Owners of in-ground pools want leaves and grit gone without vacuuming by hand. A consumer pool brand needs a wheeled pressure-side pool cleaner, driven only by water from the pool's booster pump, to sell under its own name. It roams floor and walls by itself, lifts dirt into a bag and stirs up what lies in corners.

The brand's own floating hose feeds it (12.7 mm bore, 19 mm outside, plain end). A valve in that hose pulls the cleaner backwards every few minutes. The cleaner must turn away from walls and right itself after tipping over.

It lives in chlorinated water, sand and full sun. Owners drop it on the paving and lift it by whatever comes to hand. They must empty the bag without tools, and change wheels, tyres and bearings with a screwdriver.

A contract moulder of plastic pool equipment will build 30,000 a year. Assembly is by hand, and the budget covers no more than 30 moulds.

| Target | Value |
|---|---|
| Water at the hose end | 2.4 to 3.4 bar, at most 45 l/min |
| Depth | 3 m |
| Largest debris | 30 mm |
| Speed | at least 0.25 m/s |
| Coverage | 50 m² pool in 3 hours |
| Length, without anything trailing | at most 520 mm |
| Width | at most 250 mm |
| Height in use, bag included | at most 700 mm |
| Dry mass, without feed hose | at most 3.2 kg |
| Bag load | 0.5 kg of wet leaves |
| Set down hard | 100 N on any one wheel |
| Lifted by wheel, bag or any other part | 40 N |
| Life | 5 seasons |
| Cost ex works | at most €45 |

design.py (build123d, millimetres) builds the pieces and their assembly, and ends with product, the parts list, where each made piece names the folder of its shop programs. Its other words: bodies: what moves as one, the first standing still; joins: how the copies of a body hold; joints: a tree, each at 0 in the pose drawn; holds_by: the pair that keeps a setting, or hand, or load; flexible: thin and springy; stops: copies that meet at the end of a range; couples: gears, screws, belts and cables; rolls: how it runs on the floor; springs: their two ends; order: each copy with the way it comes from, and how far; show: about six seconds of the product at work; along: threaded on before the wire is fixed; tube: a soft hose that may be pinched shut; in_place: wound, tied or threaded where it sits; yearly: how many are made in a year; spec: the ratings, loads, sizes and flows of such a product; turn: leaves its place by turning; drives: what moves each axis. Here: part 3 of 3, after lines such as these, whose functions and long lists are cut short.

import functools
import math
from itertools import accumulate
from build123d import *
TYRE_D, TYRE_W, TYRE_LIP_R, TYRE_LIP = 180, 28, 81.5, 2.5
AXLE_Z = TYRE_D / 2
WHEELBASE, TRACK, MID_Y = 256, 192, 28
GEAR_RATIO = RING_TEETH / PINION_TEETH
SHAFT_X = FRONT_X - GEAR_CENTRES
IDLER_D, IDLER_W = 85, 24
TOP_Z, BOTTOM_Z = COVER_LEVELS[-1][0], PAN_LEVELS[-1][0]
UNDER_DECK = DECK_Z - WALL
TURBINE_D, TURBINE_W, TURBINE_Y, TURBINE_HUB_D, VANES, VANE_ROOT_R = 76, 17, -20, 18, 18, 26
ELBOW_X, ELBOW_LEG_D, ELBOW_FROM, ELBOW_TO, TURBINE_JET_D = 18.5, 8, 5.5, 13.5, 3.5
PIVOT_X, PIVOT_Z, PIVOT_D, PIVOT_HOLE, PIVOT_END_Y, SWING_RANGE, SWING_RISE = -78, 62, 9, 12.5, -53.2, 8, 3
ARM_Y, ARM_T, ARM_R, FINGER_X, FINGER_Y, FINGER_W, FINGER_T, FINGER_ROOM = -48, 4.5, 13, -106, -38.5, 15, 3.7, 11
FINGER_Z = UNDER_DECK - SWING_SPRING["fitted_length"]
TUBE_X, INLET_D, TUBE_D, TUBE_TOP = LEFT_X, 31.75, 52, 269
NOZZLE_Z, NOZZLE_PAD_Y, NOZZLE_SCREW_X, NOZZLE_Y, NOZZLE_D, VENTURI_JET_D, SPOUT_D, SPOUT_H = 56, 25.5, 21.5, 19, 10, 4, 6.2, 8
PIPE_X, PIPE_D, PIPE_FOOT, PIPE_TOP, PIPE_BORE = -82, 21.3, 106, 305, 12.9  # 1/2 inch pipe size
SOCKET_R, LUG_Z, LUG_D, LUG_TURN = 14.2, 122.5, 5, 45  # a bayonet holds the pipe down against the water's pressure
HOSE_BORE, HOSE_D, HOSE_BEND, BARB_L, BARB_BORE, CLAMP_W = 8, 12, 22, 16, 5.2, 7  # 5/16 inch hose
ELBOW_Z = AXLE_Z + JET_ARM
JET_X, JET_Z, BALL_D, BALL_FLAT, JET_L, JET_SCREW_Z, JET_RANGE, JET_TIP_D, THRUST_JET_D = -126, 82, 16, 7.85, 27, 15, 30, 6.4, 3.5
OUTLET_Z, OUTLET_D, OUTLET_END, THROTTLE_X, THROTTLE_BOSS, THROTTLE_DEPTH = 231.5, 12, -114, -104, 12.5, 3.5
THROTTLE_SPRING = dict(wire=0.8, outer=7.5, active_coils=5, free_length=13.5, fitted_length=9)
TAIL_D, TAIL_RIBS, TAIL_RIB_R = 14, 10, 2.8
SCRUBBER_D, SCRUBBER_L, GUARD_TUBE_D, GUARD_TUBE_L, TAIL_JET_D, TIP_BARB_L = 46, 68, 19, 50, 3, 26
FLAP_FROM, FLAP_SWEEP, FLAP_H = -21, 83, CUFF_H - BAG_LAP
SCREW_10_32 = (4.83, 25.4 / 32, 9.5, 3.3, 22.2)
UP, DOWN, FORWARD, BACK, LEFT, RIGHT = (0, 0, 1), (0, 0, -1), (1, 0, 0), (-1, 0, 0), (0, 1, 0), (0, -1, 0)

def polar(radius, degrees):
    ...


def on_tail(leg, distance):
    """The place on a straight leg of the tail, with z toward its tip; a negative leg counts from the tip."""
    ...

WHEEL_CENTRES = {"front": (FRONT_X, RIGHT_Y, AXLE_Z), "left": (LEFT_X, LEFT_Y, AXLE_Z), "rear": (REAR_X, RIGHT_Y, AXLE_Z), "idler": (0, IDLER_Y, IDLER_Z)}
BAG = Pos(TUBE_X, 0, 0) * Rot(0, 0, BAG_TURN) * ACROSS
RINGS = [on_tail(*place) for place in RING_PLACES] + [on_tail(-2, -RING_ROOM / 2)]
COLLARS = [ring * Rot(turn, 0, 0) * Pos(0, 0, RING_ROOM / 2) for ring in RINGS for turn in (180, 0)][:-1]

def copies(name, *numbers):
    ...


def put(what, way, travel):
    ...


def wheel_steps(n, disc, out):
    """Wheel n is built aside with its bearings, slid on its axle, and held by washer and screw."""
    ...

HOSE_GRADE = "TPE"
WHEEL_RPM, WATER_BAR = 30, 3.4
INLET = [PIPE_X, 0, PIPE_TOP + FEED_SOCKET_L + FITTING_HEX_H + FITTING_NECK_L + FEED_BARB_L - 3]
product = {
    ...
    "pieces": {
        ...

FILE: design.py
        "Venturi hose": {"bought": "soft PVC hose 8 x 12, 145 long", "material": HOSE_GRADE, "finish": "#dfe6e8 plastic", "tube": HOSE_D, "grams": 11},
        "Sweep hose": {"bought": "ribbed soft PVC hose 8 x 14, 1160 long", "material": HOSE_GRADE, "finish": "white plastic", "tube": TAIL_D, "grams": 132},
        "Hose clamp": {"bought": "nylon ratchet hose clamp 12 mm", "material": "PA6", "flexible": True, "finish": "black plastic", "grams": 1},
        "Tail clamp": {"bought": "nylon ratchet hose clamp 14 mm", "material": "PA6", "flexible": True, "finish": "white plastic", "grams": 1.5},
        "Jet O-ring": {"bought": "ORING 13x2", "material": "rubber EPDM"},
        "Feed pipe O-ring": {"bought": "ORING 18x2", "material": "rubber EPDM"},
    },
    "bodies": {
        "frame": ["Frame-1"],
        "turbine shaft": ["Drive shaft-1", "Turbine-1", "Cross pin-1", "Short shaft tube-1", "Long shaft tube-1", *copies("Turbine bearing inner ring", 1, 2)],
        **{f"{name} wheel": [f"Large wheel-{n}", f"Tyre-{n}", *copies("Wheel bearing outer ring", 2 * n - 1, 2 * n)] for n, name in enumerate(("front", "left", "rear"), 1)},
        "swing axle": ["Swing axle-1", "Wheel washer-4", "Wheel screw-4", *copies("Wheel bearing inner ring", 7, 8)],
        "idler": ["Idler wheel-1", *copies("Wheel bearing outer ring", 7, 8)],
        "thrust jet": ["Thrust jet-1"],
        "adjusting screw": ["Tail adjusting screw-1"],
    },
    "joins": [
        ["Cross pin-1", "Drive shaft-1", "press"],
        *[[f"Turbine bearing outer ring-{n}", "Frame-1", "press"] for n in (1, 2)],
        ["Turbine elbow-1", "Turbine cover-1", "glue"],
        *[[f"Tyre-{n}", f"Large wheel-{n}", "press"] for n in (1, 2, 3)],
        *[[f"Wheel bearing outer ring-{n}", f"Large wheel-{(n + 1) // 2}" if n < 7 else "Idler wheel-1", "press"] for n in range(1, 9)],
        *[[hose, end, "press"] for hose, ends in (("Turbine hose-1", ("Manifold-1", "Turbine elbow-1")), ("Venturi hose-1", ("Manifold-1", "Venturi nozzle-1")),
                                                  ("Sweep hose-1", ("Feed pipe-1", "Orifice tip-1"))) for end in ends],
        *[[f"Hose clamp-{n}", "Turbine hose-1" if n < 3 else "Venturi hose-1", "clamp"] for n in (1, 2, 3, 4)],
        ["Tail clamp-1", "Sweep hose-1", "clamp"],
        *[[f"Tail collar-{n + 1}", "Sweep hose-1", "press"] for n in range(len(COLLARS))],
        ["Scrubber-1", "Orifice tip-1", "press"],
        ["Feed connector-1", "Feed pipe-1", "glue"],
        ["Float tail-1", "Float nose-1", "weld"],
        ["Float nose-1", "Feed pipe-1", "snap"],
        ["Bag cuff-1", "Vacuum tube-1", "clamp"],
        *[[piece, "Bag cuff-1", "sew"] for piece in ("Left bag panel-1", "Right bag panel-1", "Cuff tab-1")],  # the flap is sewn at one end and hooks on at the other
        ["Left bag panel-1", "Right bag panel-1", "sew"],  # along the front, the top, the divider and the neck's rear edge, and across both ends of the tapes; between these the hem opens
        ["Hem hook tape-1", "Left bag panel-1", "sew"], ["Hem loop tape-1", "Right bag panel-1", "sew"],
    ],
    "joints": [
        {"name": "turbine", "type": "hinge", "on": "frame", "moves": "turbine shaft", "at": [SHAFT_X, MID_Y, AXLE_Z], "axis": LEFT},
        *[{"name": f"{name} wheel", "type": "hinge", "on": "frame", "moves": f"{name} wheel", "at": WHEEL_CENTRES[name], "axis": LEFT} for name in ("front", "left", "rear")],
        {"name": "swing", "type": "hinge", "on": "frame", "moves": "swing axle", "at": [PIVOT_X, ARM_Y, PIVOT_Z], "axis": LEFT, "range": [0, SWING_RANGE]},
        {"name": "idler", "type": "hinge", "on": "swing axle", "moves": "idler", "at": WHEEL_CENTRES["idler"], "axis": LEFT},
        {"name": "thrust jet", "type": "ball", "on": "frame", "moves": "thrust jet", "at": [JET_X, 0, JET_Z], "axis": BACK,
         "range": {"tilt": [-JET_RANGE, JET_RANGE], "lean": [-JET_RANGE, JET_RANGE], "turn": [-180, 180]}, "holds_by": ["Jet O-ring-1", "Thrust jet-1"]},
        {"name": "tail flow", "type": "screw", "on": "frame", "moves": "adjusting screw", "at": [THROTTLE_X, 0, OUTLET_Z], "axis": LEFT, "pitch": SCREW_10_32[1], "range": [-1080, 900],
         "holds_by": ["Adjusting spring-1", "Tail adjusting screw-1"]},  # from open to shut; turned further back it comes out
    ],
    "stops": [{"joint": "swing", "at": SWING_RANGE, "between": ["Swing axle-1", "Frame-1"]}],
    "couples": [
        {"follows": "front wheel", "drive": "turbine", "ratio": 1 / GEAR_RATIO, "between": ["Large wheel-1", "Drive shaft-1"]},
        {"follows": "left wheel", "drive": "turbine", "ratio": 1 / GEAR_RATIO, "between": ["Large wheel-2", "Drive shaft-1"]},
        {"follows": "idler", "drive": "front wheel", "ratio": -TYRE_D / IDLER_D, "between": ["Idler wheel-1", "Tyre-1"], "friction": True},
        {"follows": "rear wheel", "drive": "idler", "ratio": -IDLER_D / TYRE_D, "between": ["Tyre-3", "Idler wheel-1"], "friction": True},
    ],
    "springs": [
        {"copy": "Swing spring-1", "from": ["frame", [FINGER_X, FINGER_Y, UNDER_DECK]], "to": ["swing axle", [FINGER_X, FINGER_Y, FINGER_Z]]},
        {"copy": "Adjusting spring-1", "from": ["frame", [THROTTLE_X, -THROTTLE_BOSS, OUTLET_Z]],
         "to": ["adjusting screw", [THROTTLE_X, -THROTTLE_BOSS - THROTTLE_SPRING["fitted_length"], OUTLET_Z]]},
    ],
    "rolls": {"along": FORWARD, "wheels": [["front wheel", "Tyre-1"], ["left wheel", "Tyre-2"], ["rear wheel", "Tyre-3"]], "driven_by": "front wheel"},
    "drives": [{"joint": "turbine", "by": ["Turbine cover-1", "Turbine-1"], "rated": 0.06, "peak": 0.12, "speed": 6 * WHEEL_RPM * GEAR_RATIO}],
    "order": [
        {"put": ["Frame-1"]},
        {"group": "shaft", "steps": [{"put": ["Drive shaft-1"]}, put("Cross pin-1", UP, 20), put("Turbine-1", RIGHT, 65), put("Short shaft tube-1", RIGHT, 50), put("Long shaft tube-1", LEFT, 145)]},
        put("@shaft", UP, 70),
        *[step for n, way in ((1, RIGHT), (2, LEFT)) for step in (put([f"Turbine bearing inner ring-{n}", f"Turbine bearing outer ring-{n}"], way, 40),
                                                                  put(f"Shaft shield-{n}", way, 35), put(f"Shield screw-{n}", way, 20))],
        {"group": "hood", "steps": [{"put": ["Turbine cover-1"]}, put("Turbine elbow-1", BACK, 20)]},
        put("@hood", UP, 55), put(copies("Frame screw", 1, 2), UP, 55),
        put(["Guarded axle-1", "Guarded axle-2", "Rear axle-1"], UP, 40), put(copies("Axle plate", 1, 2, 3), UP, 25),
        put(copies("Axle screw", *range(1, 7)), UP, 35), put(copies("Axle nut", *range(1, 7)), DOWN, 35),
        put("Ballast-1", UP, 30), put("Ballast screw-1", DOWN, 40),
        put("Swing spring-1", DOWN, 25),
        # The swing axle slides on with its finger turned down, clear of the free spring; the pan then lifts the finger against the spring and keeps it there.
        {"put": ["Swing axle-1"], "turn": {"at": [PIVOT_X, 0, PIVOT_Z], "axis": LEFT, "angle": -20}, "path": [[0, -25, 0]]},
        put("Lock washer-1", RIGHT, 10), put("Pivot screw-1", RIGHT, 20),
        put("Vacuum tube-1", UP, 120), put(copies("Frame screw", 3, 4), UP, 180),
        put("Venturi nozzle-1", LEFT, 30), put(copies("Nozzle screw", 1, 2), LEFT, 25),
        put("Manifold-1", UP, 70), put(copies("Frame screw", 5, 6), UP, 55),
        {"put": ["Turbine hose-1", "Venturi hose-1"], "in_place": "threaded"},  # bent and pushed on their barbs
        {"put": copies("Hose clamp", 1, 2, 3, 4), "in_place": "opened"},
        put("Bottom pan-1", DOWN, 100), put(copies("Pan screw", 1, 2, 3), DOWN, 90),
        put("Jet O-ring-1", BACK, 50), put("Thrust jet-1", BACK, 50), put("Jet retainer-1", BACK, 50), put(copies("Retainer screw", 1, 2), BACK, 60),
        # The idler goes on first, and is pressed down (5 N) while the two right wheels follow.
        *wheel_steps(4, "Idler wheel-1", RIGHT), *wheel_steps(1, "Large wheel-1", RIGHT), *wheel_steps(2, "Large wheel-2", LEFT), *wheel_steps(3, "Large wheel-3", RIGHT),
        put("Top cover-1", UP, 150), put("Cover screw-1", UP, 70),
        {"group": "feed pipe", "steps": [{"put": ["Feed pipe-1"]}, put("Feed connector-1", UP, 20), put("Feed pipe O-ring-1", DOWN, 12),
                                         put("Adjusting spring-1", RIGHT, 15), put("Tail adjusting screw-1", RIGHT, 30)]},
        {"put": ["@feed pipe"], "turn": {"at": [PIPE_X, 0, 0], "axis": UP, "angle": -LUG_TURN}, "path": [[0, 0, 32], [6, 0, 0], [0, 0, 125]]},
        put(copies("Brace screw", 1, 2), RIGHT, 35), put(["Hose fitting-1", "Hose nut-1"], UP, 20),
        {"group": "float", "steps": [{"put": ["Float nose-1"]}, put("Float tail-1", BACK, 10)]},
        put("@float", BACK, 40),
        {"group": "tail", "steps": [{"put": ["Sweep hose-1"]},
                                    *[{"put": [name], "along": "Sweep hose-1"} for n in range(1, len(RINGS) + 1)
                                      for name in (f"Tail collar-{2 * n - 1}", f"Wear ring-{n}", f"Tail collar-{2 * n}")][:-1],
                                    put("Orifice tip-1", on_tail(-2, 0).z_axis.direction, 35), put("Scrubber-1", on_tail(-2, 0).z_axis.direction, 60)]},
        put("@tail", BACK, 20), {"put": ["Tail clamp-1"], "in_place": "opened"},
        {"group": "left panel", "steps": [{"put": ["Left bag panel-1"]}, put("Hem hook tape-1", -BAG.z_axis.direction, 10)]},
        {"group": "right panel", "steps": [{"put": ["Right bag panel-1"]}, put("Hem loop tape-1", BAG.z_axis.direction, 10)]},
        {"group": "bag", "steps": [{"put": ["Bag cuff-1"]}, put("Cuff tab-1", [*polar(1, FLAP_FROM + FLAP_SWEEP / 2), 0], 10),
                                   put("@left panel", BAG.z_axis.direction, 40), put("@right panel", -BAG.z_axis.direction, 40)]},
        put("@bag", UP, 130),
    ],
    "show": [
        {"move": {"turbine": 270 * GEAR_RATIO, "tail flow": -720}, "seconds": 1.5, "steady": True},
        {"move": {"turbine": 540 * GEAR_RATIO, "thrust jet.tilt": 20}, "seconds": 1.5, "steady": True},
        {"move": {"turbine": 810 * GEAR_RATIO, "thrust jet.tilt": -20}, "seconds": 1.5, "steady": True},
        {"move": {"turbine": 1080 * GEAR_RATIO, "thrust jet.tilt": 0, "tail flow": 0}, "seconds": 1.5, "steady": True},
    ],
    "spec": {
        "grams": 2800,
        "use": "outdoor, wet",
        "depth_m": 3,
        "flows": [
            *[{"of": "water", "bar": WATER_BAR, "in": INLET, "out": jet, "bore": 3}
              for jet in ([ELBOW_X + ELBOW_TO - 2, TURBINE_Y, ELBOW_Z], [TUBE_X, NOZZLE_Y, NOZZLE_Z + SPOUT_H - 2], [JET_X - JET_L + 2, 0, JET_Z])],
            {"of": "water", "bar": WATER_BAR, "in": INLET, "out": list(on_tail(-2, SCRUBBER_L - 1).position), "open": {"tail flow": -1080}, "bore": 2.5},
            {"of": "water", "bar": 0.05, "in": [TUBE_X, 0, BOTTOM_Z + 1], "out": [TUBE_X, 0, TUBE_TOP - 3], "bore": 30},  # leaves and grit, from the mouth to the bag
        ],
    },
}
